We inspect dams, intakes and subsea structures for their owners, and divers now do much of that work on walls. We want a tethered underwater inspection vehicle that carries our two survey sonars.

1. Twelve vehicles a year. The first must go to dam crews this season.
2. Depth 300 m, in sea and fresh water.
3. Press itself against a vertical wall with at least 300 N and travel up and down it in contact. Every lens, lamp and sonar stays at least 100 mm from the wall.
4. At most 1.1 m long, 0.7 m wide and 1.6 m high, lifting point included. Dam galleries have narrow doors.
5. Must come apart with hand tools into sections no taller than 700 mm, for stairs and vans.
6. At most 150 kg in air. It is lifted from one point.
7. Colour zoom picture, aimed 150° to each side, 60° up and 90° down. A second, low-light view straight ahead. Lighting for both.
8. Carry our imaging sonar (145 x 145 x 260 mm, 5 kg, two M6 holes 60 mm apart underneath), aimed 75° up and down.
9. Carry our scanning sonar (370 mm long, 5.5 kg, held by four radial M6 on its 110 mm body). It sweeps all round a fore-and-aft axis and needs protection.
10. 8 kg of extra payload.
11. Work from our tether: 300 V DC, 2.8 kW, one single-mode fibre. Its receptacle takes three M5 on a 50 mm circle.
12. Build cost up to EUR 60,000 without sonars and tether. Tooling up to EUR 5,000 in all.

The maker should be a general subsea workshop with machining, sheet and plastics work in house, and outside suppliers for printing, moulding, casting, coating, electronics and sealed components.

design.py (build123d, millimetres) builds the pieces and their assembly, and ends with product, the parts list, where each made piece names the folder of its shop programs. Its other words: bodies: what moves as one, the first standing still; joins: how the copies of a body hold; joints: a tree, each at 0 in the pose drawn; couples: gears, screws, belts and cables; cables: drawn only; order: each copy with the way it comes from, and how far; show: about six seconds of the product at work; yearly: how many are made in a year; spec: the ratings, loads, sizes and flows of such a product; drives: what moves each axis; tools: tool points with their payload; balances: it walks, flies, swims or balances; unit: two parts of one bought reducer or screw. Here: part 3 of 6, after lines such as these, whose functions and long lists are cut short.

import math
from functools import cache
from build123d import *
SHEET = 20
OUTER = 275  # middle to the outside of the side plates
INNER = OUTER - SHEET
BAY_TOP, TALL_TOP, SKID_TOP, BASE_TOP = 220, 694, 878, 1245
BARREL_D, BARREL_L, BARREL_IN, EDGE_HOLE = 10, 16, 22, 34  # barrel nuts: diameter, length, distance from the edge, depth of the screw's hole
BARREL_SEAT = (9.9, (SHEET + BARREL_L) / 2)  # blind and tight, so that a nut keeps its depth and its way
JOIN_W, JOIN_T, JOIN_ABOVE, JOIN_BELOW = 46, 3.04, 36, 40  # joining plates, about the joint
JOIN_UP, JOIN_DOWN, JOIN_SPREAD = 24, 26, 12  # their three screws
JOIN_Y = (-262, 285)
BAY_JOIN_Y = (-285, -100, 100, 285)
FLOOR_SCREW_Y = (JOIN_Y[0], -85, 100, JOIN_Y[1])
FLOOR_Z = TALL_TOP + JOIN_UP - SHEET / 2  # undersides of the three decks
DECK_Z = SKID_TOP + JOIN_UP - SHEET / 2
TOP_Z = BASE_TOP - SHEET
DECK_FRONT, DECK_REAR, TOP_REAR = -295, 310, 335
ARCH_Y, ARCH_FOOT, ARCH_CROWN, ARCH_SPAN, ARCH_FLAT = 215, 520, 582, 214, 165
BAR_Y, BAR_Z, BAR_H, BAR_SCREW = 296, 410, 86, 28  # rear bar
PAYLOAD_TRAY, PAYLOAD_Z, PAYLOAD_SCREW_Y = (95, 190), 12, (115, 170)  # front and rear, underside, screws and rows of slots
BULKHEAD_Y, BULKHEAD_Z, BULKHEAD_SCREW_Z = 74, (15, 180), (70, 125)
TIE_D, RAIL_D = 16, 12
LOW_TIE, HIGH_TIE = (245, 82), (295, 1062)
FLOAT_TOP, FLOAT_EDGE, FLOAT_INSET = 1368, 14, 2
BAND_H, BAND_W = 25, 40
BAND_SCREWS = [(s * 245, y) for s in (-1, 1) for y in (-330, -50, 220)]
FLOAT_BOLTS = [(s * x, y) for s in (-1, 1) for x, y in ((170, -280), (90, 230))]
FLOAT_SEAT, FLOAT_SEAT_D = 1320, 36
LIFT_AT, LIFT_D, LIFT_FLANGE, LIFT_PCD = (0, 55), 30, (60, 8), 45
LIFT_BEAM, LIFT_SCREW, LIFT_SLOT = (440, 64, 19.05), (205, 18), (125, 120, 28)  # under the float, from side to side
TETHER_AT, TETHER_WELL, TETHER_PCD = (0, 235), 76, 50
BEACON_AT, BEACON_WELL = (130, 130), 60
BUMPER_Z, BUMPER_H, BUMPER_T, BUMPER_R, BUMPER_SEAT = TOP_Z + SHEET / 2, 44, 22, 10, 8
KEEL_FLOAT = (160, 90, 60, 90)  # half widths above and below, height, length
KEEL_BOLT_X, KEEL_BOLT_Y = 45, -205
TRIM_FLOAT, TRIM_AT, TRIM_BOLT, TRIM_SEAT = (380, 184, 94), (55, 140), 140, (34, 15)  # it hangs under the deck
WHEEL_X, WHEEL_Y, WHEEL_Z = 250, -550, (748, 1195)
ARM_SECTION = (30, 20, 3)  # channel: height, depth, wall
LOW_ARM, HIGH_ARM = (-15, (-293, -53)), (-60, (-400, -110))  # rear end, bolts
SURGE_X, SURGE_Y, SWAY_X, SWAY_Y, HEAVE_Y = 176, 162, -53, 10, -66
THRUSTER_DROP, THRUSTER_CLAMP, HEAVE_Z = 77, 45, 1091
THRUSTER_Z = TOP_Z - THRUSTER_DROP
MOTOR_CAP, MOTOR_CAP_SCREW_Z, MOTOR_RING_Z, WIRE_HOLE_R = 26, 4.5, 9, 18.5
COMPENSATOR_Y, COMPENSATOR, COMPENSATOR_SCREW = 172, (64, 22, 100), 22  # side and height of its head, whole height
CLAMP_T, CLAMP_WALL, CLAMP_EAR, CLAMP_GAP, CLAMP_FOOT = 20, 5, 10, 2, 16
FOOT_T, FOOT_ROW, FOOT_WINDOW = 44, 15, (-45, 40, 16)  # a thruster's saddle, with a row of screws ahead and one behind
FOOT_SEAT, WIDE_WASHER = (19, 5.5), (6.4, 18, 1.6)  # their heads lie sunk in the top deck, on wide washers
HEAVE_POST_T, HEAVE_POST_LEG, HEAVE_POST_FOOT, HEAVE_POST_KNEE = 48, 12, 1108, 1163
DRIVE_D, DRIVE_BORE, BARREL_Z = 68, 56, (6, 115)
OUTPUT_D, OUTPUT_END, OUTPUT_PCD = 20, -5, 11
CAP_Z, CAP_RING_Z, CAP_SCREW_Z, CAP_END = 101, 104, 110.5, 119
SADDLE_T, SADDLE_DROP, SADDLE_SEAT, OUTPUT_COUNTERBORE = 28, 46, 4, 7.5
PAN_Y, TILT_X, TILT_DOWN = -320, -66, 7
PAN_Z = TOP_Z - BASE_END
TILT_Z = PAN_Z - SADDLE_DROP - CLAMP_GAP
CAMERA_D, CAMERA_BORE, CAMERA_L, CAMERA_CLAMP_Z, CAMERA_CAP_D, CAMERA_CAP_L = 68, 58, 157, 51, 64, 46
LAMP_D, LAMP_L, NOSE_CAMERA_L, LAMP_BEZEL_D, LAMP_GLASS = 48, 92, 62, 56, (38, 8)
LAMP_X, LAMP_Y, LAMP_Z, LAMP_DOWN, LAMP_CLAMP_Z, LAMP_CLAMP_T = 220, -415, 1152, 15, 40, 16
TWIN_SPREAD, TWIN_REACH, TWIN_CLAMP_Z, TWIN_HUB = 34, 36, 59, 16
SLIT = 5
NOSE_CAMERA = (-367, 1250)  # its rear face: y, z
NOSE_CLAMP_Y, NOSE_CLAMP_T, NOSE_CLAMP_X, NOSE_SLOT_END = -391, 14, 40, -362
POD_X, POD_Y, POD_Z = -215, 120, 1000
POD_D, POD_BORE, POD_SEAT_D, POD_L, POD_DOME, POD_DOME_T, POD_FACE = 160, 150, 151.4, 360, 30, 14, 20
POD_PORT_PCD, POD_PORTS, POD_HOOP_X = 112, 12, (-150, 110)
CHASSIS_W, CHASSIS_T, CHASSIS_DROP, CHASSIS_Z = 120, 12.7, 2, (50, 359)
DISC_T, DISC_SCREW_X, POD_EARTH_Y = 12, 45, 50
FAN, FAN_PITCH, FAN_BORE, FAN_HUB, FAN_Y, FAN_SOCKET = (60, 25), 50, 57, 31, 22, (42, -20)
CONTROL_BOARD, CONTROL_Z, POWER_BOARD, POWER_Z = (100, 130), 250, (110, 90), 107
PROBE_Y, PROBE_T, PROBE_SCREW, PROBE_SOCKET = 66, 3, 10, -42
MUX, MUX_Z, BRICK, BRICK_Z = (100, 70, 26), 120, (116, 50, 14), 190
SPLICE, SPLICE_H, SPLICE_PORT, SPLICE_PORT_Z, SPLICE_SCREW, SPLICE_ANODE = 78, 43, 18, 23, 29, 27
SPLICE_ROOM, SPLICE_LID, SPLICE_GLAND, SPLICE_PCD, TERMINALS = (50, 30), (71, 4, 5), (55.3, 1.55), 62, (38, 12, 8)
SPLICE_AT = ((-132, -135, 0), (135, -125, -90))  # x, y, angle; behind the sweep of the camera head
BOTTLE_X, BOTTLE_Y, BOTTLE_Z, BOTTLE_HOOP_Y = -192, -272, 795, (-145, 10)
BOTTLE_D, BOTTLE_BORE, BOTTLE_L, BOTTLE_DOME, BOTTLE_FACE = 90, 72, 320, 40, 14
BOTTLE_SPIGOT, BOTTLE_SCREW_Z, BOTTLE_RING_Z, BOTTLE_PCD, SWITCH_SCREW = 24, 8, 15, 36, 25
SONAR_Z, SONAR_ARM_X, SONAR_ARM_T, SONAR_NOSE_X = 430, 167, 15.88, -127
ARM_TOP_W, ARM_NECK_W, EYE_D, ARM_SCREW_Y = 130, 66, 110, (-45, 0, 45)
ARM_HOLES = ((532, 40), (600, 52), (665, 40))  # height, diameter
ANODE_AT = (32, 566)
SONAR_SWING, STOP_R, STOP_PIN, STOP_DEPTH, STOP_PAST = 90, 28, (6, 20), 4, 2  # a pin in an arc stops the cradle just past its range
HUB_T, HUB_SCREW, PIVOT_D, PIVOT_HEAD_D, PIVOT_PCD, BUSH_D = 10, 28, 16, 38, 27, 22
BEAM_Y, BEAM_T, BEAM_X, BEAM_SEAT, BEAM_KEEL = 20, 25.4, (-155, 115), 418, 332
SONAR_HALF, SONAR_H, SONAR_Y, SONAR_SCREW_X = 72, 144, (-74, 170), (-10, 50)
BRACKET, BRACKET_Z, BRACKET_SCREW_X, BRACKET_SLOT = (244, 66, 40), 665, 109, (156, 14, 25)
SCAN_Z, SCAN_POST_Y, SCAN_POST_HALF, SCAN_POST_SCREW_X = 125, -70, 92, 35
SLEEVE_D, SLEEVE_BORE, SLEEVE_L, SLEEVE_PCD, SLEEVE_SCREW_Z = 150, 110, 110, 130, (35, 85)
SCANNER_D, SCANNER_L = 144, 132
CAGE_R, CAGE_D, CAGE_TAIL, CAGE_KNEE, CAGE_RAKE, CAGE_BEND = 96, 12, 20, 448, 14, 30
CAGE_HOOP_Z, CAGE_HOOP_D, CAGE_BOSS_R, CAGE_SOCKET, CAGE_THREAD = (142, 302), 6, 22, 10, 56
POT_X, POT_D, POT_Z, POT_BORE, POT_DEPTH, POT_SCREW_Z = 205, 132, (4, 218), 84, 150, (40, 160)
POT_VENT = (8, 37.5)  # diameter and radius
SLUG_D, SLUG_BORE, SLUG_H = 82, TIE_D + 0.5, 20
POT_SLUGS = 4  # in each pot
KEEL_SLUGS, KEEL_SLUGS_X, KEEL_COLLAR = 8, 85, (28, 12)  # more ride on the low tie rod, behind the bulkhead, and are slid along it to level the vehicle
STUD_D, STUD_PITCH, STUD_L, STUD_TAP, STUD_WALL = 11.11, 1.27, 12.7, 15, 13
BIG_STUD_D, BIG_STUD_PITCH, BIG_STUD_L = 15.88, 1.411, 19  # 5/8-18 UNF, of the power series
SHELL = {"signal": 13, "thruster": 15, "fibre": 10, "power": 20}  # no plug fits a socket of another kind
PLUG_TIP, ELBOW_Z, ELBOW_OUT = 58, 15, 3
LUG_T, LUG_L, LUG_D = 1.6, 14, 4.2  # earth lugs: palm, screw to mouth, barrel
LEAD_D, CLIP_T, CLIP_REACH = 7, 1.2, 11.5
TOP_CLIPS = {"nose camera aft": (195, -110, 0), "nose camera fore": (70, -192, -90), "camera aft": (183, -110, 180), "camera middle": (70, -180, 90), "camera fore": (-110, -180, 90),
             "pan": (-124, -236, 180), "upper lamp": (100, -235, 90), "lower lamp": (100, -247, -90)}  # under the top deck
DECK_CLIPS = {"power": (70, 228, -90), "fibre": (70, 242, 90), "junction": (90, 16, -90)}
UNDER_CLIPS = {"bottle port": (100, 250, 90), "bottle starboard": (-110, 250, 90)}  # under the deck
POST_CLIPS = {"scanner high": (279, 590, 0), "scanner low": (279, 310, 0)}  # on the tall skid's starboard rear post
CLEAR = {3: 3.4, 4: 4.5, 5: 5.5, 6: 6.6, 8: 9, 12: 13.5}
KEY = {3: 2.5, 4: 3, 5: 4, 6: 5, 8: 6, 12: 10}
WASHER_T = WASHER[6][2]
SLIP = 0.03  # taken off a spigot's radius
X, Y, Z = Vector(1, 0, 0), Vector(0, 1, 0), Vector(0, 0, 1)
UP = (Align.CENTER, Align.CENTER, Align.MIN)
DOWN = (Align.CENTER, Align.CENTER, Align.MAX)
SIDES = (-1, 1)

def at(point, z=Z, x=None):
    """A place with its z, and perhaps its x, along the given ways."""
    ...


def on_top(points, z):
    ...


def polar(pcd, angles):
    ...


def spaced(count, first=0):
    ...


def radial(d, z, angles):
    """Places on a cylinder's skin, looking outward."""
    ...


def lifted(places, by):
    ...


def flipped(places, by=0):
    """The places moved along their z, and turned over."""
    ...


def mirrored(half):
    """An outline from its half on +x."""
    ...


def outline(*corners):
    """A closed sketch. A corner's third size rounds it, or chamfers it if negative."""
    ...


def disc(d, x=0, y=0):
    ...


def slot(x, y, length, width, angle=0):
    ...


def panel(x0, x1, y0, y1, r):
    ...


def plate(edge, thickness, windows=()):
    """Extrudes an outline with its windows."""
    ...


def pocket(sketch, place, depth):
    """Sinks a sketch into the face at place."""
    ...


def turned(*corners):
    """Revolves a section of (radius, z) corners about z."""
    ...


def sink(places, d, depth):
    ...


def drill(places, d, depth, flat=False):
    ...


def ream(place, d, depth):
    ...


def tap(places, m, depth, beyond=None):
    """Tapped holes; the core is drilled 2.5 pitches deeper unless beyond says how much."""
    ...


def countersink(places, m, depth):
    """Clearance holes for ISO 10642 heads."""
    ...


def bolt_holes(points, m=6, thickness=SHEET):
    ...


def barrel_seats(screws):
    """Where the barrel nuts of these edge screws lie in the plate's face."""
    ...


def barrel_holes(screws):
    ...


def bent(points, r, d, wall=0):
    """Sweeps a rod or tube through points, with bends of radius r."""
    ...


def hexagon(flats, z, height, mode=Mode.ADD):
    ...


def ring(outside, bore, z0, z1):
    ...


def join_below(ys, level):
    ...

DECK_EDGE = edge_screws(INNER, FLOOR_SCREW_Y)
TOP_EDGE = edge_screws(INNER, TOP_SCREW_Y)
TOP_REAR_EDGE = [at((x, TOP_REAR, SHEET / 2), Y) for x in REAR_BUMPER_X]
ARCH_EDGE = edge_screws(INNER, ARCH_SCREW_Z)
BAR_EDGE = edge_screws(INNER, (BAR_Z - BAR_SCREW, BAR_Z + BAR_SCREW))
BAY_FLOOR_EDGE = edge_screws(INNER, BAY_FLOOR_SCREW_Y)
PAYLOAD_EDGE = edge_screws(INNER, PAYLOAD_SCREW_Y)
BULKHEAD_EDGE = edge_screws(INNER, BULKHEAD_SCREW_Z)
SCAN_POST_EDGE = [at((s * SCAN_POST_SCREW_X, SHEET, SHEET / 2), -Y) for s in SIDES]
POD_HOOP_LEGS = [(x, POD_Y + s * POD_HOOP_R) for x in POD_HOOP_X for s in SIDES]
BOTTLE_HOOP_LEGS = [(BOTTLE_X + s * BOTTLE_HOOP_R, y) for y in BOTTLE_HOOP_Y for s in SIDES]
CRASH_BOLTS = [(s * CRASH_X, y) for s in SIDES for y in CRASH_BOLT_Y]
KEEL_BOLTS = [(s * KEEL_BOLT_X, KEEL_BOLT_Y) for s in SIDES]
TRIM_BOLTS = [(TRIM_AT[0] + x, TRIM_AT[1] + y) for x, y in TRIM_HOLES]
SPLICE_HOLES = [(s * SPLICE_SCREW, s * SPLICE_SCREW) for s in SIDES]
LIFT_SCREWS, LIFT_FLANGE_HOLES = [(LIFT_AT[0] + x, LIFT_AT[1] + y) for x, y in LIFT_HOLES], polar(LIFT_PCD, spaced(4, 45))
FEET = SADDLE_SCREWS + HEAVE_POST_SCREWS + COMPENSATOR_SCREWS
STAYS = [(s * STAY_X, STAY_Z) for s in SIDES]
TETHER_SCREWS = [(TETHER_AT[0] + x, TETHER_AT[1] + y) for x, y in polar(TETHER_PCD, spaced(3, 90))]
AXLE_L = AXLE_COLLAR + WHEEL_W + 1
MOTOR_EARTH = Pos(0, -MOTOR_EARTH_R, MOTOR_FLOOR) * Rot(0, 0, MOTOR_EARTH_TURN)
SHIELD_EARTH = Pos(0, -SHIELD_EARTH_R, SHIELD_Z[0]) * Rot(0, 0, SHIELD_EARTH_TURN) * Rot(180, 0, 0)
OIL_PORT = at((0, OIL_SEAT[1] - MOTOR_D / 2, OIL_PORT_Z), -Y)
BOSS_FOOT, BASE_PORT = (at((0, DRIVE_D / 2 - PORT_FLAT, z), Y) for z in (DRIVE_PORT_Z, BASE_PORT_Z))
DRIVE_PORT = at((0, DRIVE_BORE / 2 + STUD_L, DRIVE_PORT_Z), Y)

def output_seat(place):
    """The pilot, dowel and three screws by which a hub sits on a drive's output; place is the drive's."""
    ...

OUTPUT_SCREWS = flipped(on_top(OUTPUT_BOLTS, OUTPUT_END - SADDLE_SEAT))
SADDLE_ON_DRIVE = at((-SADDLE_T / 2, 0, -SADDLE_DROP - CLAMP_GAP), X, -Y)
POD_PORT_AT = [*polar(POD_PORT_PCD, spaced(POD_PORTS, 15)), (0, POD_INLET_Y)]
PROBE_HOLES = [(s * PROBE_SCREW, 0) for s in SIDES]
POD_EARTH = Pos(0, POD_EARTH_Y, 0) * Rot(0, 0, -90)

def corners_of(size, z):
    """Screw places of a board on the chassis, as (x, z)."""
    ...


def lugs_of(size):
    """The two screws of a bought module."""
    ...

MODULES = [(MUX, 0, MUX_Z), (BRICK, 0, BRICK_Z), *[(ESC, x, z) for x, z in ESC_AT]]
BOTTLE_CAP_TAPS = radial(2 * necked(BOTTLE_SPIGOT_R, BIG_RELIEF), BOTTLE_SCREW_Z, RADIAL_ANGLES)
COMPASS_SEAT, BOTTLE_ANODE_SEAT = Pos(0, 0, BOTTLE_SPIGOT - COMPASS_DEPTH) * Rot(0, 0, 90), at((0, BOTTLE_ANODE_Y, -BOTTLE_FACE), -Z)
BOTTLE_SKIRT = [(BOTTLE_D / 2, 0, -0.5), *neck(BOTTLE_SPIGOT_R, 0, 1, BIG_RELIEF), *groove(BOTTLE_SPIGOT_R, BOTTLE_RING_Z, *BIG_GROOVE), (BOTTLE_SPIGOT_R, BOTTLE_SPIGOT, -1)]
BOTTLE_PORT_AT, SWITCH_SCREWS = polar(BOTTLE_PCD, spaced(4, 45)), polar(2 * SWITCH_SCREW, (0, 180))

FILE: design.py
@cache
def make_bottle_lid():
    with BuildPart() as lid:
        turned((0, -BOTTLE_FACE), (BOTTLE_D / 2, -BOTTLE_FACE, -2), *BOTTLE_SKIRT, (0, BOTTLE_SPIGOT))
        tap(BOTTLE_CAP_TAPS, 4, 8.8)
        tap([BOTTLE_ANODE_SEAT], 5, 11.5)
        tap(flipped(on_top(BOTTLE_PORT_AT, -BOTTLE_FACE)), STUD_D, STUD_TAP, BOTTLE_FACE + BOTTLE_SPIGOT - STUD_TAP)
    return lid.part


@cache
def make_sonar_interface():
    with BuildPart() as unit:
        Box(2 * SWITCH_SCREW + 9, 30, 2, align=UP)
        Box(38, 50, 190, align=UP)
        sink(on_top(SWITCH_SCREWS, 2), CLEAR[4], 2)
    return unit.part


END_PORT, SIDE_PORT = at((-SPLICE / 2, 0, SPLICE_PORT_Z), -X), at((0, SPLICE / 2, SPLICE_PORT_Z), Y)
TOP_PORTS = on_top([(s * SPLICE_PORT, 0) for s in SIDES], SPLICE_H)
SPLICE_SEAT = SPLICE_LID[1] + 0.5  # where the lid bears
SPLICE_LID_HOLES, SPLICE_ANODE_SEAT = polar(SPLICE_PCD, spaced(4, 22.5)), Pos(SPLICE_ANODE, -SPLICE_ANODE, SPLICE_H)


@cache
def make_junction_block():
    (room, top), gland = SPLICE_ROOM, SPLICE_SEAT + SPLICE_GLAND[1]
    with BuildPart() as block:  # open below, where the leads of its four sockets are put into the terminals
        plate(panel(-SPLICE / 2, SPLICE / 2, -SPLICE / 2, SPLICE / 2, 14), SPLICE_H)
        for d, start, end in ((SPLICE_LID[0] + 0.5, 0, SPLICE_SEAT), (SPLICE_GLAND[0], SPLICE_SEAT, gland), (room, gland, top)):
            pocket(disc(d), at((0, 0, start), -Z), end - start)
        tap(flipped(on_top(SPLICE_LID_HOLES, SPLICE_SEAT)), 3, 7)
        bolt_holes(SPLICE_HOLES, 5, SPLICE_H)
        tap(TOP_PORTS, STUD_D, SPLICE_H - top, 0)
        tap([END_PORT, SIDE_PORT], STUD_D, (SPLICE - room) / 2 + 1, 0)
        tap([SPLICE_ANODE_SEAT], 5, 11.5)
    return block.part


@cache
def make_junction_lid():
    (d, flange, spigot), r = SPLICE_LID, SPLICE_ROOM[0] / 2 - 0.1
    with BuildPart() as lid:
        turned((0, -flange), (d / 2, -flange, -0.3), (d / 2, 0, -0.3), (r, 0), (r, spigot, -0.5), (0, spigot))
        countersink(flipped(on_top(SPLICE_LID_HOLES, -flange)), 3, flange)
        tap(on_top(lugs_of(TERMINALS), spigot), 3, 5)
    return lid.part


# ---------------------------------------------------------------- imaging sonar and its cradle

ARM_H = FLOOR_Z - SONAR_Z
ARM_LUG = (18, EYE_D / 2 + 16)  # half width and reach of the pinch lug
HUB_SCREWS = [(BEAM_Y + BEAM_T / 2, s * HUB_SCREW) for s in SIDES]
PIVOT_SCREWS, HUB_HOLES = polar(PIVOT_PCD, spaced(3, 90)), polar(86, (90, 150, 210, 270))
SONAR_BOLT_SEAT = BEAM_SEAT - 30


def sonar_arm(bore, lug):
    """Drawn in (y, height above the sonar's axis)."""
    r = EYE_D / 2
    with BuildSketch() as edge:
        Circle(r)
        Polygon((-ARM_NECK_W / 2 + 5, 0), (ARM_NECK_W / 2 - 5, 0), (ARM_TOP_W / 2, ARM_H), (-ARM_TOP_W / 2, ARM_H), align=None)
        if lug:
            Rectangle(2 * ARM_LUG[0], ARM_LUG[1], align=(Align.CENTER, Align.MAX))
        fillet([v for v in edge.vertices() if abs(math.hypot(v.X, v.Y) - r) < 0.01 and abs(v.Y) > 1], 7)
    slit = [panel(-SLIT / 2, SLIT / 2, -ARM_LUG[1] - 5, 0, 0.5)] if lug else []
    plate(edge.sketch, SONAR_ARM_T, [bore, *slit, *[disc(d, 0, z - SONAR_Z) for z, d in ARM_HOLES]])
    tap([at((y, ARM_H, SONAR_ARM_T / 2), Y) for y in ARM_SCREW_Y], 6, 17)
    tap([Pos(ANODE_AT[0], ANODE_AT[1] - SONAR_Z, SONAR_ARM_T)], 5, SONAR_ARM_T, 0)


@cache
def make_rotator_arm():
    with BuildPart() as arm:
        sonar_arm(disc(DRIVE_D), True)
        drill([at((ARM_LUG[0], 6 - ARM_LUG[1], SONAR_ARM_T / 2), X)], CLEAR[6], ARM_LUG[0] - SLIT / 2)
        tap([at((-ARM_LUG[0], 6 - ARM_LUG[1], SONAR_ARM_T / 2), -X)], 6, ARM_LUG[0] - SLIT / 2, 0)
    return arm.part


@cache
def make_pivot_arm():
    with BuildPart() as arm:
        sonar_arm(disc(BUSH_D), False)
        ream(Pos(0, -STOP_R, SONAR_ARM_T), STOP_PIN[0], SONAR_ARM_T)
    return arm.part


HUB_ON_DRIVE = at((0, 0, -CLAMP_GAP - HUB_T), Z, Y)


@cache
def make_drive_hub():
    drive = HUB_ON_DRIVE.inverse()
    sunk = HUB_T + CLAMP_GAP + OUTPUT_END - SADDLE_SEAT
    with BuildPart() as hub:
        turned((0, 0), (EYE_D / 2, 0, -1), (EYE_D / 2, HUB_T, -1), (0, HUB_T))
        output_seat(drive)
        drill([drive * p for p in lifted(OUTPUT_SCREWS, sunk)], OUTPUT_COUNTERBORE, sunk, flat=True)
        countersink(on_top(HUB_SCREWS, HUB_T), 6, HUB_T)
    return hub.part


@cache
def make_pivot_hub():
    swing = SONAR_SWING + STOP_PAST
    with BuildSketch() as track:
        with BuildLine(mode=Mode.PRIVATE) as arc:
            CenterArc((0, 0), STOP_R, -90 - swing, 2 * swing)
        SlotArc(arc.edge(), STOP_PIN[0] + 0.6)
    with BuildPart() as hub:
        turned((PIVOT_D / 2, 0, -0.5), (EYE_D / 2, 0, -1), (EYE_D / 2, HUB_T, -1), (PIVOT_D / 2, HUB_T, -0.5))
        countersink(on_top(HUB_SCREWS, HUB_T), 6, HUB_T)
        tap(on_top(PIVOT_SCREWS, HUB_T), 4, HUB_T, 0)
        bolt_holes(HUB_HOLES, 6, HUB_T)
        pocket(track.sketch, Pos(0, 0, HUB_T), STOP_DEPTH)
    return hub.part


@cache
def make_pivot_pin():
    r, end = PIVOT_D / 2 - 0.025, HUB_T + CLAMP_GAP + SONAR_ARM_T + 1
    with BuildPart() as pin:
        turned((0, -4), (PIVOT_HEAD_D / 2, -4, -1), (PIVOT_HEAD_D / 2, 0), (r, 0), (r, end, -1), (0, end))
        countersink(flipped(on_top(PIVOT_SCREWS, -4)), 4, 4)
    return pin.part


@cache
def make_pivot_bush():
    r, bore = BUSH_D / 2 + 0.04, PIVOT_D / 2 + 0.1
    with BuildPart() as bush:  # its flange is caught between arm and hub
        turned((bore, -1.5, -0.5), (r + 5, -1.5), (r + 5, 0), (r, 0), (r, SONAR_ARM_T - 0.5, -0.5), (bore, SONAR_ARM_T - 0.5))
    return bush.part


@cache
def make_sonar_beam():
    (x0, x1), top, side = BEAM_X, SONAR_Z + 48, SONAR_HALF + 14
    with BuildPart() as beam:  # drawn from behind
        plate(outline((x1, top), (x1, BEAM_KEEL, 10), (-28, BEAM_KEEL, 20), (-65, BEAM_KEEL + 26, 60), (x0, SONAR_Z - 46), (x0, top + 6), (-side - 8, top, 8), (-side, BEAM_SEAT, 8), (side, BEAM_SEAT, 8), (side, top, 6)), BEAM_T)
        pocket(panel(x0 + 26, -side - 14, SONAR_Z - 34, top - 8, 8), Pos(0, 0, BEAM_T), BEAM_T - 6)
        pocket(panel(SONAR_SCREW_X[0] + 14, SONAR_SCREW_X[1] - 14, BEAM_KEEL + 16, BEAM_SEAT - 10, 8), Pos(0, 0, BEAM_T), BEAM_T - 6)
        tap([at((x, SONAR_Z + s * HUB_SCREW, BEAM_T / 2), way) for x, way in ((x0, -X), (x1, X)) for s in SIDES], 6, 17)
        for x in SONAR_SCREW_X:
            drill([at((x, BEAM_KEEL, BEAM_T / 2), -Y)], 11, SONAR_BOLT_SEAT - BEAM_KEEL, flat=True)
            drill([at((x, BEAM_SEAT, BEAM_T / 2), Y)], CLEAR[6], BEAM_SEAT - SONAR_BOLT_SEAT)
    return beam.part


def sonar_front(inset):
    return outline(*mirrored([(SONAR_HALF - 4 - inset, inset, 10), (SONAR_HALF - inset, 0.6 * SONAR_H, 60), (SONAR_HALF - 26 - inset / 2, SONAR_H - inset, 30)]))


SONAR_L = SONAR_Y[1] - SONAR_Y[0]
SONAR_PORT = at((-35, 70, -SONAR_L), -Z)
SONAR_FEET = [at((-x, 0, SONAR_Y[0] - BEAM_Y - BEAM_T / 2), -Y) for x in SONAR_SCREW_X]
SONAR_LENS, SONAR_RIB = (-58, 58, 10, 66, 7), (0, 73, 98, 5)
FACE_SCREWS, FACE_SEAT = mirrored([(0, 133), (36, 130), (58, 78), (62.5, 38)]), 8.5


@cache
def make_imaging_sonar():
    with BuildPart() as case:  # looks along +z from z = 0
        extrude(sonar_front(0), SONAR_L, dir=-Z)
        fillet(case.edges().group_by(Axis.Z)[0], 8)
        sink(SONAR_FEET, 6, 12)
        sink([SONAR_PORT], STUD_D, STUD_TAP)
        sink(on_top(FACE_SCREWS, 0), 3, 9)
    return case.part


@cache
def make_sonar_face():
    with BuildPart() as face:
        extrude(sonar_front(2), 12, dir=Z)
        chamfer(face.edges().group_by(Axis.Z)[-1], 3)
        pocket(panel(*SONAR_LENS), Pos(0, 0, 12), 10)
        pocket(slot(0, 104, 96, 40), Pos(0, 0, 12), 3)
        extrude(Pos(0, 0, 12) * slot(*SONAR_RIB), 2, dir=Z)
        sink(on_top(FACE_SCREWS, 12), 6, 12 - FACE_SEAT)
        sink(on_top(FACE_SCREWS, 12), 3.2, 12)
    return face.part


@cache
def make_sonar_lens():
    with BuildPart() as lens:
        extrude(Pos(0, 0, 2) * panel(*SONAR_LENS), 2, dir=Z)
    return lens.part


@cache
def make_sonar_panel():
    with BuildPart() as cover:
        extrude(Pos(0, 0, 9) * slot(0, 104, 96, 40), 2, dir=Z)
    return cover.part


@cache
def make_cross_bracket():
    w, h, t = BRACKET
    with BuildPart() as bracket:
        plate(panel(-w / 2, w / 2, -h / 2, h / 2, 2), t)
        pocket(slot(0, 0, *BRACKET_SLOT[:2]), Pos(0, 0, t), BRACKET_SLOT[2])
        bolt_holes([(s * BRACKET_SCREW_X, 0) for s in SIDES], 6, t)
    return bracket.part


@cache
def make_anode(d, height):
    with BuildPart() as anode:
        turned((2.75, 0), (d / 2, 0), (0.4 * d, height), (2.75, height))
    return anode.part


# ---------------------------------------------------------------- scanning sonar: z runs forward from its post

SLEEVE_BOLTS, CAGE_FEET = polar(SLEEVE_PCD, spaced(4)), polar(2 * CAGE_R, spaced(4, 45))
SLEEVE_SINK = 10
SLEEVE_SEAT_D = SLEEVE_D - 2 * SLEEVE_SINK
SCANNER_SCREWS = [p for z in SLEEVE_SCREW_Z for p in radial(SLEEVE_SEAT_D, z, (0, 180))]
SCANNER_END = SLEEVE_L + SCANNER_L
CAGE_WAY = Vector(-math.cos(math.radians(CAGE_RAKE)), 0, math.sin(math.radians(CAGE_RAKE)))
CAGE_MOUTH = Vector(CAGE_R, 0, CAGE_KNEE) + CAGE_WAY * ((CAGE_R - CAGE_BOSS_R) / -CAGE_WAY.X)
CAGE_HOOP_R = CAGE_R + (CAGE_D + CAGE_HOOP_D) / 2


@cache
def make_scanner_post():
    with BuildPart() as post:
        plate(outline(*mirrored([(SCAN_POST_HALF, SHEET), (SCAN_POST_HALF, 2 * SCAN_Z - 35, 20)])), SHEET, [disc(50, 0, SCAN_Z)])
        bolt_holes([(x, SCAN_Z + y) for x, y in SLEEVE_BOLTS] + STAYS)
        bolt_holes([(x, SCAN_Z + y) for x, y in CAGE_FEET], 12)
        barrel_holes(SCAN_POST_EDGE)
    return post.part


@cache
def make_scanner_sleeve():
    with BuildPart() as sleeve:
        turned((SLEEVE_BORE / 2 + 0.2, 0, -1), (SLEEVE_D / 2, 0, -1), (SLEEVE_D / 2, SLEEVE_L, -2), (SLEEVE_BORE / 2 + 0.2, SLEEVE_L, -1))
        tap(flipped(on_top(SLEEVE_BOLTS, 0)), 6, 16)
        drill(lifted(SCANNER_SCREWS, SLEEVE_SINK), 13, SLEEVE_SINK, flat=True)
        drill(SCANNER_SCREWS, CLEAR[6], 11)
    return sleeve.part


@cache
def make_scanner_body():
    with BuildPart() as body:
        turned((0, 4), (SLEEVE_BORE / 2, 4, -2), (SLEEVE_BORE / 2, SLEEVE_L), (SCANNER_D / 2, SLEEVE_L, 5), (SCANNER_D / 2, SCANNER_END, 12), (40, SCANNER_END), (38, SCANNER_END + 8), (10, SCANNER_END + 8), (10, SCANNER_END - 30), (0, SCANNER_END - 30))
        sink(lifted(SCANNER_SCREWS, (SLEEVE_BORE - SLEEVE_SEAT_D) / 2), 6, 10)
        sink([at((0, 0, 4), -Z)], STUD_D, STUD_TAP)
    return body.part


@cache
def make_scanner_head():
    z = SCANNER_END + 9
    with BuildPart() as head:
        turned((0, z - 38), (9.95, z - 38), (9.95, z), (28, z, -1), (28, z + 26, 4), (14, z + 26), (14, z + 100, 3), (0, z + 100))
        with Locations((0, 0, z + 30)):
            Box(30, 16, 70, align=(Align.CENTER, Align.MIN, Align.MIN))
    return head.part


@cache
def make_scanner_transducer():
    with BuildPart() as array:
        with Locations((0, 16, SCANNER_END + 37)):
            Box(36, 40, 92, align=(Align.CENTER, Align.MIN, Align.MIN))
        fillet(array.edges().filter_by(Axis.Z), 4)
    return array.part


@cache
def make_cage_rod():
    with BuildPart() as rod:
        bent([(CAGE_R, 0, -SHEET - CAGE_TAIL), (CAGE_R, 0, CAGE_KNEE), tuple(CAGE_MOUTH + CAGE_WAY * CAGE_SOCKET)], CAGE_BEND, CAGE_D)
    return rod.part


@cache
def make_cage_hoop():
    with BuildPart() as hoop_:
        Torus(CAGE_HOOP_R, CAGE_HOOP_D / 2)
    return hoop_.part


@cache
def make_cage_boss():
    lean = math.tan(math.radians(CAGE_RAKE))
    with BuildPart() as boss:
        turned((8, -9, -0.5), (CAGE_BOSS_R - 9 * lean, -9), (CAGE_BOSS_R + 12 * lean, 12, -0.5), (8, 12, -0.5))
        drill([Rot(0, 0, a) * at((CAGE_BOSS_R, 0, 0), -CAGE_WAY, Y) for a in spaced(4)], CAGE_D + 0.1, 12)
    return boss.part


POT_H, POT_FLAT = POT_Z[1] - POT_Z[0], BULKHEAD_Y - SHEET / 2


@cache
def make_ballast_pot():
    with BuildPart() as pot:  # open below and vented above, so that it floods
        turned((POT_BORE / 2, 0, -1), (POT_D / 2, 0, 6), (POT_D / 2, POT_H, 10), (0, POT_H), (0, POT_DEPTH), (POT_BORE / 2, POT_DEPTH))
        pocket(panel(-30, 30, -POT_H / 2 - 10, POT_H / 2 + 10, 1), at((0, POT_D / 2, POT_H / 2), Y), POT_D / 2 - POT_FLAT)
        tap([at((0, POT_FLAT, z - POT_Z[0]), Y) for z in POT_SCREW_Z], 8, 20.5)
        tap([at((0, 0, POT_DEPTH), -Z)], 8, 32)
        drill(on_top([(s * POT_VENT[1], 0) for s in SIDES], POT_H), POT_VENT[0], POT_H - POT_DEPTH)
    return pot.part


@cache
def make_ballast_slug():
    bore = SLUG_BORE / 2
    with BuildPart() as slug:  # powder coated, so that it makes no cell with the aluminium rod
        turned((bore, 0), (SLUG_D / 2, 0, -3), (SLUG_D / 2, SLUG_H, -3), (bore, SLUG_H))
    return slug.part


COLLAR_SCREW = at((0, KEEL_COLLAR[0] / 2, KEEL_COLLAR[1] / 2), Y)


@cache
def make_shaft_collar():
    with BuildPart() as collar:
        ring(KEEL_COLLAR[0], TIE_D + 0.06, 0, KEEL_COLLAR[1])
        sink([COLLAR_SCREW], 6, KEEL_COLLAR[0] / 2)
    return collar.part


# ---------------------------------------------------------------- connectors and standard parts

def stud(d=STUD_D, length=STUD_L):
    Cylinder(d / 2, length, align=DOWN)


@cache
def make_socket(kind):
    d, length, flats, bore = (BIG_STUD_D, BIG_STUD_L, 22, 9) if kind == "power" else (STUD_D, STUD_L, 16, 5)
    with BuildPart() as socket:
        stud(d, length)
        hexagon(flats, 0, 6)
        ring(SHELL[kind], 0, 6, 20)
        sink([Pos(0, 0, 2)], bore, 2 + length)  # the wires leave here
    return socket.part


@cache
def make_elbow_socket(kind):
    with BuildPart() as socket:  # it is aimed first; the nut then sets its seal and locks it, as on an SAE J1926 adjustable stud
        stud()
        hexagon(16, 0, 4)
        turned((0, 4), (6, 4), (6, 5.5), (9, 5.5), (9, ELBOW_Z + 9, 3), (0, ELBOW_Z + 9))
        with Locations(at((0, 0, ELBOW_Z), X)):
            Cylinder(SHELL[kind] / 2, ELBOW_OUT + 20, align=UP)
        sink([Pos(0, 0, 2)], 5, 2 + STUD_L)
    return socket.part


@cache
def make_plug(kind):
    r = SHELL[kind] / 2
    with BuildPart() as plug:
        turned((r, 8), (r + 3, 8, -1), (r + 3, 34, -2), (r + 0.5, 34), (4.5, PLUG_TIP), (0, PLUG_TIP), (0, 20), (r, 20))
    return plug.part


@cache
def make_vent_plug():
    with BuildPart() as plug:
        stud()
        hexagon(16, 0, 8)
    return plug.part


@cache
def make_depth_sensor():
    with BuildPart() as sensor:
        stud()
        hexagon(17, 0, 8)
        turned((0, 8), (8, 8), (8, 28, -1), (2, 28), (2, 24), (0, 24))
    return sensor.part


@cache
def make_tether_receptacle():
    with BuildPart() as receptacle:
        turned((0, -16), (11, -16), (11, 0), (31, 0), (31, 8), (17, 8), (17, 70), (20, 70), (20, 100, -2), (14, 100), (14, 85), (0, 85))
        sink(on_top(polar(TETHER_PCD, spaced(3, 90)), 8), CLEAR[5], 8)
    return receptacle.part


@cache
def make_beacon():
    with BuildPart() as beacon:
        turned((0, 0), (27, 0, -1), (27, 112, -2), (19, 112), (19, 142, 14), (0, 142))
        sink([Rot(180, 0, 0)], 8, 22)
    return beacon.part


@cache
def make_lifting_eye():
    with BuildPart() as eye:  # DIN 580 M12
        turned((0, -20.5), (6, -20.5, -1), (6, 0), (15, 0), (15, 4), (10, 10), (0, 10))
        with Locations(at((0, 0, 26.5), X)):
            Torus(21, 6)
    return eye.part


@cache
def make_cap_screw(m, length):
    head = {3: 5.5, 4: 7, 5: 8.5, 6: 10, 8: 13, 12: 18}[m]
    with BuildPart() as screw:
        turned((0, -length), (m / 2, -length, -0.1 * m), (m / 2, 0), (head / 2, 0), (head / 2, m, -0.08 * m), (0, m))
        hexagon(KEY[m], 0.45 * m, m, Mode.SUBTRACT)
    return screw.part


@cache
def make_button_screw(m, length):
    head = {3: 5.7, 4: 7.6, 6: 10.5}[m] / 2
    with BuildPart() as screw:
        turned((0, -length), (m / 2, -length, -0.1 * m), (m / 2, 0), (head, 0), (head, 0.1 * m), (0.75 * head, 0.4 * m), (0.45 * head, 0.55 * m), (0, 0.55 * m))
        hexagon(KEY[m] * 0.8, 0.2 * m, m, Mode.SUBTRACT)
    return screw.part


@cache
def make_countersunk_screw(m, length):
    with BuildPart() as screw:
        turned((0, -length), (m / 2, -length, -0.1 * m), (m / 2, -0.62 * m), (1.12 * m, 0), (0, 0))
        hexagon({3: 2, 4: 2.5, 5: 3, 6: 4}[m], -0.4 * m, m, Mode.SUBTRACT)
    return screw.part


@cache
def make_set_screw(m, length):
    with BuildPart() as screw:
        turned((0, -length), (m / 2, -length, -0.12 * m), (m / 2, 0), (0, 0))
        hexagon(m / 2, -2, 2, Mode.SUBTRACT)
    return screw.part


@cache
def make_lock_nut(m):
    flats, height, collar = {6: (10, 5.2, 7), 8: (13, 6.8, 9.2), 12: (18, 10.4, 14.9)}[m]
    with BuildPart() as nut:
        hexagon(flats, 0, height)
        turned((0, height), (0.47 * flats, height), (0.4 * flats, collar), (0, collar))
        sink([Pos(0, 0, collar)], m, collar)
    return nut.part


@cache
def make_plain_nut(m):
    with BuildPart() as nut:
        hexagon(1.5 * m, 0, 0.9 * m)
        sink([Pos(0, 0, m)], m, m)
    return nut.part


@cache
def make_washer(bore, outside, thickness):
    with BuildPart() as washer:
        ring(outside, bore, 0, thickness)
    return washer.part


@cache
def make_barrel_nut():
    sunk = BARREL_SEAT[1] - BARREL_L
    with BuildPart() as nut:  # z = 0 is the plate's face
        turned((0, -BARREL_SEAT[1]), (BARREL_D / 2, -BARREL_SEAT[1], -0.6), (BARREL_D / 2, -sunk), (0, -sunk))
        sink([at((BARREL_D, 0, -SHEET / 2), X)], 6, 2 * BARREL_D)
        with Locations((0, 0, -sunk)):
            Box(2 * BARREL_D, 1.5, 3, mode=Mode.SUBTRACT)
    return nut.part


@cache
def make_bush(hole, bore, length):
    with BuildPart() as bush:
        turned((bore / 2, -length), (hole / 2 - SLIP, -length), (hole / 2 - SLIP, 0), (hole / 2 + 0.8, 0), (hole / 2 + 0.8, 0.8), (bore / 2, 0.8))
    return bush.part


@cache
def make_leak_probe():
    with BuildPart() as probe:
        Box(2 * PROBE_SCREW + 8, 8, PROBE_T, align=UP)
        sink(on_top(PROBE_HOLES, PROBE_T), 3.2, PROBE_T)
    return probe.part


@cache
def make_pin(d, length):
    with BuildPart() as pin:
        turned((0, 0), (d / 2, 0, -0.1 * d), (d / 2, length, -0.1 * d), (0, length))
    return pin.part


@cache
def make_earth_lug():
    with BuildPart() as lug:
        plate(outline((-4, -4, 3.9), (4, -4), (LUG_L / 2 + 1, -1.5), (LUG_L / 2 + 1, 1.5), (4, 4), (-4, 4, 3.9)), LUG_T, [disc(4.3)])
        mouth = at((LUG_L, 0, LUG_D / 2), X)
        with Locations(mouth):
            Cylinder(LUG_D / 2 - 0.05, LUG_L / 2, align=DOWN)
        sink([mouth], 2.6, LUG_L / 2 - 1.5)
    return lug.part


@cache
def make_cable_clip():
    r = LEAD_D / 2 + CLIP_T
    with BuildPart() as clip:  # the screw is on z, the lead runs along y
        plate(outline((-CLIP_REACH, -5), (5, -5, 4), (5, 5, 4), (-CLIP_REACH, 5)), 2 * CLIP_T, [disc(4.4)])
        with Locations(at((-CLIP_REACH, 0, r), Y)):
            Cylinder(r - 0.02, 10)
            Cylinder(LEAD_D / 2, 10, mode=Mode.SUBTRACT)
    return clip.part


@cache
def make_o_ring(bore, cord):
    with BuildPart() as seal:
        Torus((bore + cord) / 2, cord / 2)
    return seal.part


@cache
def make_lip_seal(shaft, outside, width):
    r, out = shaft / 2, outside / 2
    with BuildPart() as seal:  # its open side, at z = 0, faces the higher pressure: the oil in a thruster, the sea at a drive
        turned((r, 1), (r + 1, 0.2), (r + 1.6, width - 2), (out - 1.2, width - 2), (out - 1.2, 0), (out, 0), (out, width, -0.4), (r + 0.6, width), (r, 2))
    return seal.part


@cache
def make_inner_ring(bore, outside, width):
    with BuildPart() as race:
        ring(bore + 0.32 * (outside - bore), bore, 0, width)
    return race.part


@cache
def make_outer_ring(bore, outside, width):
    shield, rim = bore / 2 + 0.16 * (outside - bore) + 0.05, outside / 2 - 0.13 * (outside - bore)
    with BuildPart() as race:
        turned((shield, 0.3), (rim, 0.3), (rim, 0), (outside / 2, 0), (outside / 2, width), (rim, width), (rim, width - 0.3), (shield, width - 0.3))
    return race.part


@cache
def make_circlip():
    inner, lug, wide, gap = 9.5, 4, 4, 3.6  # DIN 471, 20 x 1.2
    with BuildPart() as clip:
        with BuildSketch():
            with Locations((0, 0.5)):
                Circle(inner + 2.1)
            with Locations(*[(s * (gap + wide) / 2, -0.6 * inner) for s in SIDES]):
                Rectangle(wide, inner + lug, align=(Align.CENTER, Align.MAX))
            Circle(inner + lug, mode=Mode.INTERSECT)
            Circle(inner, mode=Mode.SUBTRACT)
            Rectangle(gap, inner + 2 * lug, align=(Align.CENTER, Align.MAX), mode=Mode.SUBTRACT)
            with Locations(*[(s * (gap + wide) / 2, -10.8) for s in SIDES]):
                Circle(1, mode=Mode.SUBTRACT)
        extrude(amount=1.2)
    return clip.part


# ---------------------------------------------------------------- where each copy stands

def side_plates():
    return [at((x, 0, 0), X) for x in (-OUTER, INNER)]


def cross_plate(y, thickness=SHEET, x=0, z=0):
    return at((x, y + thickness / 2, z), -Y)


def outside(points):
    """Places on the outer faces of both sides."""
    return [at((s * OUTER, y, z), s * X, s * Y) for s in SIDES for y, z in points]


def each(frames, places=(Location(),)):
    return [f * p for f in frames for p in places]


def up(z):
    return [Pos(0, 0, z)]


ARCHES = [cross_plate(s * ARCH_Y) for s in SIDES]
REAR_BAR, BULKHEAD, SCAN_POST = cross_plate(BAR_Y), cross_plate(BULKHEAD_Y), cross_plate(SCAN_POST_Y)
BAY_FLOOR_AT = at((0, 0, SHEET), -Z, -X)
PAYLOAD_AT = Pos(0, 0, PAYLOAD_Z)
FLOOR_AT, DECK_AT, TOP_AT = (Pos(0, 0, z) for z in (FLOOR_Z, DECK_Z, TOP_Z))
HEAVE_POST_AT = cross_plate(HEAVE_Y, HEAVE_POST_T, x=THRUSTER_DROP)
FLOOR_TOP, DECK_TOP = FLOOR_Z + SHEET, DECK_Z + SHEET
JOINS = [*[(y, BAY_TOP) for y in BAY_JOIN_Y], *[(y, level) for level in (TALL_TOP, SKID_TOP) for y in JOIN_Y]]

TIES = [(BAY_JOIN_Y[0], BAY_TOP + JOIN_UP), (BAY_JOIN_Y[3], BAY_TOP + JOIN_UP), LOW_TIE, HIGH_TIE]
SKID_RODS = [(JOIN_Y[0] - JOIN_SPREAD, SKID_TOP - JOIN_DOWN), (JOIN_Y[1] + JOIN_SPREAD, SKID_TOP - JOIN_DOWN)]
JOIN_BOLTS = [*[(y, BAY_TOP + JOIN_UP) for y in BAY_JOIN_Y[1:3]], *join_below(BAY_JOIN_Y, BAY_TOP), *join_below(JOIN_Y, TALL_TOP), *[p for p in join_below(JOIN_Y, SKID_TOP) if p not in SKID_RODS]]
ARM_BOLTS = [(y, z) for (_, bolts), z in zip((LOW_ARM, HIGH_ARM), WHEEL_Z) for y in bolts]
WASHED = lifted([*each(ARCHES, ARCH_EDGE), *each([REAR_BAR], BAR_EDGE), *each([BULKHEAD], BULKHEAD_EDGE), *each([BAY_FLOOR_AT], BAY_FLOOR_EDGE), *each([PAYLOAD_AT], PAYLOAD_EDGE)], SHEET) \
    + outside([(y, z + SHEET / 2) for z in (FLOOR_Z, DECK_Z) for y in FLOOR_SCREW_Y[1:3]])
AXLES = outside([(WHEEL_Y, z) for z in WHEEL_Z])
HOOP_FEET = flipped(on_top(POD_HOOP_LEGS, DECK_Z) + on_top(BOTTLE_HOOP_LEGS, FLOOR_Z))
FOAM_SEATS = flipped(on_top(KEEL_BOLTS, DECK_Z - SHEET - KEEL_FLOAT[2]) + on_top(TRIM_BOLTS, DECK_Z - TRIM_FLOAT[2] + TRIM_SEAT[1]))
FENDER_T, SLUG_WASHER_T = 1.5, 4
BUMPER_SEATS = lifted(each([TOP_AT], TOP_EDGE), SHEET + BUMPER_SEAT) + lifted(each([TOP_AT], TOP_REAR_EDGE), BUMPER_SEAT)
FOOT_SEATS, LIFT_SEATS, LIFT_POST = on_top(FEET, BASE_TOP - FOOT_SEAT[1]), flipped(on_top(LIFT_SCREWS, TOP_Z)), Pos(*LIFT_AT, BASE_TOP + LIFT_BEAM[2])
STAY_ENDS = [at((x, y + way * SHEET / 2, z), way * Y) for y, way in ((SCAN_POST_Y, -1), (BULKHEAD_Y, 1)) for x, z in STAYS]
NUT_SEATS = {  # the plates that hold barrel nuts, copy by copy
    "Skid barrel nut": [("Arch plate-1", ARCHES[0], ARCH_EDGE), ("Arch plate-2", ARCHES[1], ARCH_EDGE), ("Rear bar-1", REAR_BAR, BAR_EDGE), ("Bulkhead-1", BULKHEAD, BULKHEAD_EDGE),
                        ("Bay floor-1", BAY_FLOOR_AT, BAY_FLOOR_EDGE), ("Scanner post-1", SCAN_POST, SCAN_POST_EDGE), ("Payload tray-1", PAYLOAD_AT, PAYLOAD_EDGE)],
    "Deck barrel nut": [("Skid floor-1", FLOOR_AT, DECK_EDGE), ("Deck-1", DECK_AT, DECK_EDGE), ("Top deck-1", TOP_AT, TOP_EDGE + TOP_REAR_EDGE)]}

THRUSTER_NAMES = ["starboard", "port", "sway", "heave"]
THRUSTERS = [*[at((s * SURGE_X, SURGE_Y, THRUSTER_Z), Y) for s in SIDES], at((SWAY_X, SWAY_Y, THRUSTER_Z), -X), at((0, HEAVE_Y, HEAVE_Z), Z, Y)]
THRUSTER_SADDLES, THRUSTER_CLAMPS = (lifted(THRUSTERS, THRUSTER_CLAMP - t / 2) for t in (FOOT_T, CLAMP_T))
OIL_NIPPLES, COMPENSATOR_AT = each(THRUSTERS, [OIL_PORT]), Pos(0, COMPENSATOR_Y, TOP_Z)

DRIVE_NAMES = ["pan", "tilt", "sonar tilt"]
DRIVES = [Pos(0, PAN_Y, PAN_Z), at((TILT_X, PAN_Y, TILT_Z), X, -Y), at((SONAR_NOSE_X, 0, SONAR_Z), -X, Z)]
OUTPUTS = [d * Rot(0, 0, a) for d, a in zip(DRIVES, (0, TILT_DOWN, 0))]
HEAD_SADDLES = each(OUTPUTS[:2], [SADDLE_ON_DRIVE])
CAMERA = HEAD_SADDLES[1] * Pos(0, 0, SADDLE_T / 2 - CAMERA_CLAMP_Z)
TWIN = OUTPUTS[1] * at((-CLAMP_T / 2, 0, CAP_END + CLAMP_GAP + TWIN_REACH), X)
LAMP_AIM = Vector(0, -math.cos(math.radians(LAMP_DOWN)), -math.sin(math.radians(LAMP_DOWN)))
LAMP_CLAMPS = [at((s * LAMP_X, LAMP_Y, LAMP_Z), LAMP_AIM, (-s * X).cross(LAMP_AIM)) * Pos(0, 0, -LAMP_CLAMP_T / 2) for s in SIDES]
LAMPS = each(LAMP_CLAMPS, up(LAMP_CLAMP_T / 2 - LAMP_CLAMP_Z)) + each([TWIN], [Pos(s * TWIN_SPREAD, 0, CLAMP_T / 2 - TWIN_CLAMP_Z) for s in SIDES])
NOSE = at((0, *NOSE_CAMERA), -Y)
NOSE_CLAMP = cross_plate(NOSE_CLAMP_Y, NOSE_CLAMP_T, z=NOSE_CAMERA[1])
SMALL_FRONTS = lifted(LAMPS, LAMP_L) + lifted([NOSE], NOSE_CAMERA_L)

POD = at((POD_X, POD_Y, POD_Z), X, -Y)
POD_LID = POD * at((0, 0, POD_L), -Z, -X)
POD_PORTS_AT = each([POD], on_top(POD_PORT_AT, POD_L + POD_FACE))
PROBE = POD * Pos(0, PROBE_Y, CHASSIS_Z[0])
DISC_Z = CHASSIS_Z[0] - DISC_T
FAN_AT = POD * at((0, FAN_Y, DISC_Z), -Z)
POD_HOOPS = [at((x, POD_Y, POD_Z), X) for x in POD_HOOP_X]
CHASSIS_AT = POD * at((0, -CHASSIS_DROP, 0), -Y)


def on_chassis(x, z, way):
    return POD * at((x, -CHASSIS_DROP - (way < 0) * CHASSIS_T, z), way * Y)


MODULES_AT = [on_chassis(x, z, 1 if size == MUX else -1) for size, x, z in MODULES]
BOARD_FEET = [on_chassis(*p, 1) for p in corners_of(CONTROL_BOARD, CONTROL_Z)] + [on_chassis(*p, -1) for p in corners_of(POWER_BOARD, POWER_Z)]
BOTTLE = at((BOTTLE_X, BOTTLE_Y, BOTTLE_Z), Y)
BOTTLE_LID = BOTTLE * at((0, 0, BOTTLE_L), -Z, -X)
BOTTLE_HOOPS = [at((BOTTLE_X, y, BOTTLE_Z), -Y) for y in BOTTLE_HOOP_Y]
JUNCTIONS = [Pos(x, y, DECK_TOP) * Rot(0, 0, a) for x, y, a in SPLICE_AT]
TERMINAL_Z = SPLICE_SEAT + SPLICE_LID[2]
SMALL_ANODES = [*each(JUNCTIONS, [SPLICE_ANODE_SEAT]), BOTTLE_LID * BOTTLE_ANODE_SEAT]

ROTATOR_ARM, PIVOT_ARM = (at((x, 0, SONAR_Z), X) for x in (-SONAR_ARM_X - SONAR_ARM_T, SONAR_ARM_X))
HUBS = [OUTPUTS[2] * HUB_ON_DRIVE, at((-BEAM_X[0], 0, SONAR_Z), X)]
SONAR = at((0, SONAR_Y[0], BEAM_SEAT), -Y)
ANODES = [ROTATOR_ARM * at((ANODE_AT[0], ANODE_AT[1] - SONAR_Z, 0), -Z), PIVOT_ARM * Pos(ANODE_AT[0], ANODE_AT[1] - SONAR_Z, SONAR_ARM_T)]
BRACKET_AT = at((0, -ARCH_Y - SHEET / 2, BRACKET_Z), -Y)
BRACKET_BOLTS = each([BRACKET_AT], [Pos(s * BRACKET_SCREW_X, 0, 0) for s in SIDES])
SCANNER = at((0, SCAN_POST_Y - SHEET / 2, SCAN_Z), -Y)
CAGE_NUTS = each([SCANNER], on_top(CAGE_FEET, 0))
CAGE_BACKS = flipped(CAGE_NUTS, -SHEET)
SLEEVE_FEET = flipped(each([SCANNER], on_top(SLEEVE_BOLTS, -SHEET)))
POTS = [Pos(s * POT_X, 0, POT_Z[0]) for s in SIDES]
POT_FEET = [at((s * POT_X, BULKHEAD_Y + SHEET / 2, z), Y) for s in SIDES for z in POT_SCREW_Z]
SLUG_FEET = flipped(POTS, POT_DEPTH - POT_SLUGS * SLUG_H)
KEEL_STACK = at((KEEL_SLUGS_X - KEEL_SLUGS * SLUG_H / 2, *LOW_TIE), X)
KEEL_COLLARS = [KEEL_STACK * Pos(0, 0, z) for z in (-KEEL_COLLAR[1], KEEL_SLUGS * SLUG_H)]
BEACON_FOOT = flipped([Pos(*BEACON_AT, TOP_Z)])

# Connectors, by what they serve. An elbow's plug points along its x.
POD_OUTLETS = ["nose camera", "camera", "starboard junction", "port junction", "bottle", "fibre", *[f"{n} thruster" for n in THRUSTER_NAMES]]
BOTTLE_OUTLETS = ["imaging sonar", "rotator", "scanner", "pod"]
SOCKETS = {
    **{f"pod to {n}": p for n, p in zip(POD_OUTLETS, POD_PORTS_AT)}, "pod to power": POD_PORTS_AT[POD_PORTS],
    **{f"bottle to {n}": p for n, p in zip(BOTTLE_OUTLETS, each([BOTTLE], on_top(BOTTLE_PORT_AT, BOTTLE_L + BOTTLE_FACE)))},
    "starboard junction": JUNCTIONS[0] * SIDE_PORT, "junction to tilt": JUNCTIONS[0] * END_PORT, "port junction": JUNCTIONS[1] * END_PORT, "junction to lamp 2": JUNCTIONS[1] * SIDE_PORT,
    "tilt": DRIVES[1] * DRIVE_PORT, "rotator": DRIVES[2] * DRIVE_PORT, "nose camera": flipped([NOSE])[0], "scanner": SCANNER * at((0, 0, 4), -Z)}
ELBOWS = {
    **{f"{n} thruster": t * at((0, 0, -MOTOR_CAP), -Z, way) for n, t, way in zip(THRUSTER_NAMES, THRUSTERS, (X, -X, X, -Y))},
    **{f"junction to {n}": at(p.position, Z, way) for n, p, way in zip(("lamp 1", "pan", "lamp 3", "lamp 4"), each(JUNCTIONS, TOP_PORTS), (-X, X, X, X))},
    "pan": DRIVES[0] * BASE_PORT * Rot(0, 0, 180), "camera": CAMERA * at((0, 0, -CAMERA_CAP_L), -Z),
    **{f"lamp {k}": lamp * at((0, 0, 0), -Z, way) for k, (lamp, way) in enumerate(zip(LAMPS, (X, -X, Y, Y)), 1)}, "imaging sonar": SONAR * SONAR_PORT * Rot(0, 0, 180)}
PLUGS = SOCKETS | {n: p * at((ELBOW_OUT, 0, ELBOW_Z), X) for n, p in ELBOWS.items()}
CONNECTORS = {"socket": SOCKETS, "elbow socket": ELBOWS, "plug": PLUGS}


def connector_piece(form, name):
    """The piece that serves this connection: 24 V and data share one kind, and thrusters, fibre and feed each have their own."""
    kind = next((k for k in SHELL if k in name), "")
    return f"{kind} {form}".strip().capitalize()


def connections(form, piece):
    return [n for n in CONNECTORS[form] if connector_piece(form, n) == piece]


def clips(places, face, way=1):
    """Clips on the upper (1) or lower (-1) side of a plate's face."""
    return {n: face * Pos(x, y) * Rot(0, 0, a) * at((CLIP_REACH, 0, 0), way * Z) for n, (x, y, a) in places.items()}


CLIPS = clips(TOP_CLIPS, TOP_AT, -1) | clips(DECK_CLIPS, Pos(0, 0, DECK_TOP)) | clips(UNDER_CLIPS, DECK_AT, -1) | clips(POST_CLIPS, at((-INNER, 0, 0), X))
EARTHS = [*each(THRUSTERS, [MOTOR_EARTH]), POD_LID * POD_EARTH, *each(THRUSTERS, [SHIELD_EARTH])]

# Faces that take a washer and a lock nut
JOIN_BACKS = flipped(outside(JOIN_BOLTS), -SHEET)
ARM_BACKS = flipped(outside(ARM_BOLTS), -SHEET)
DECK_BACKS = [*HOOP_FEET, *on_top(CRASH_BOLTS, FLOOR_TOP), *flipped(BRACKET_BOLTS, -SHEET)]
LARGE_BACKS = [*lifted(AXLES, ARM_SECTION[2]), *flipped(on_top(FLOAT_BOLTS, TOP_Z))]

PLACES = {
    "Base side": side_plates(), "Skid side": side_plates(), "Tall side": side_plates(), "Leg plate": side_plates(), "Heel plate": side_plates(),
    "Arch plate": ARCHES, "Rear bar": [REAR_BAR], "Bulkhead": [BULKHEAD], "Bay floor": [BAY_FLOOR_AT], "Skid floor": [FLOOR_AT], "Deck": [DECK_AT], "Top deck": [TOP_AT],
    "Scanner post": [SCAN_POST], "Heave post": [HEAVE_POST_AT], "Payload tray": [PAYLOAD_AT],
    "Joining plate": outside(JOINS),
    "Tie rod": [at((0, *p), X) for p in TIES],
    "Skid rod": [at((0, *p), X) for p in SKID_RODS],
    **{n: [p for _, frame, edge in plates for p in each([frame], barrel_seats(edge))] for n, plates in NUT_SEATS.items()},
    "Frame washer": [*WASHED, *outside(TIES[2:]), *outside([(LAMP_Y, LAMP_Z)]), *SLEEVE_FEET],
    "Frame screw": lifted(WASHED, WASHER_T) + lifted(outside([(y, z + SHEET / 2) for z in (FLOOR_Z, DECK_Z) for y in JOIN_Y]), JOIN_T),
    "Rod screw": lifted(outside(TIES[:2] + SKID_RODS), JOIN_T) + lifted(outside(TIES[2:]), WASHER_T),
    "Joining bolt": lifted(outside(JOIN_BOLTS), JOIN_T),
    "Nut washer": JOIN_BACKS + ARM_BACKS + DECK_BACKS,
    "Lock nut": lifted(JOIN_BACKS + ARM_BACKS + DECK_BACKS, WASHER_T),
    "Post screw": flipped(on_top([(s * SCAN_POST_SCREW_X, SCAN_POST_Y) for s in SIDES], 0)),
    "Scanner stay": [at((x, (SCAN_POST_Y + BULKHEAD_Y) / 2, z), Y) for x, z in STAYS], "Stay washer": STAY_ENDS, "Stay screw": lifted(STAY_ENDS, WASHER_T),

    "Float": up(BASE_TOP), "Float band": up(BASE_TOP),
    "Band screw": on_top(BAND_SCREWS, BASE_TOP + BAND_H),
    "Float washer": on_top(FLOAT_BOLTS, FLOAT_SEAT),
    "Float bolt": on_top(FLOAT_BOLTS, FLOAT_SEAT + FENDER_T),
    "Large washer": LARGE_BACKS + flipped(AXLES, -AXLE_L) + POT_FEET + BEACON_FOOT,
    "Large lock nut": lifted(LARGE_BACKS, WASHER_T),
    "Side bumper": [at((s * OUTER, 0, BUMPER_Z), s * X, Y) for s in SIDES],
    "Rear bumper": [at((0, TOP_REAR, BUMPER_Z), Y)],
    "Bumper washer": BUMPER_SEATS, "Bumper screw": lifted(BUMPER_SEATS[:len(TOP_EDGE)], WASHER_T), "Rear bumper screw": lifted(BUMPER_SEATS[len(TOP_EDGE):], WASHER_T),
    "Lifting beam": on_top([LIFT_AT], BASE_TOP), "Lifting post": [LIFT_POST], "Lifting eye": on_top([LIFT_AT], FLOAT_TOP),
    "Lifting washer": LIFT_SEATS, "Lifting screw": lifted(LIFT_SEATS, FENDER_T), "Flange screw": each([LIFT_POST], on_top(LIFT_FLANGE_HOLES, LIFT_FLANGE[1])),
    "Tether receptacle": on_top([TETHER_AT], BASE_TOP), "Receptacle screw": on_top(TETHER_SCREWS, BASE_TOP + 8),
    "Beacon": on_top([BEACON_AT], BASE_TOP),
    "Keel plate": up(DECK_Z - SHEET), "Keel float": [cross_plate(KEEL_BOLT_Y, KEEL_FLOAT[3], z=DECK_Z - SHEET)], "Trim float": flipped(on_top([TRIM_AT], DECK_Z)),
    "Foam washer": FOAM_SEATS, "Foam bolt": lifted(FOAM_SEATS, FENDER_T),
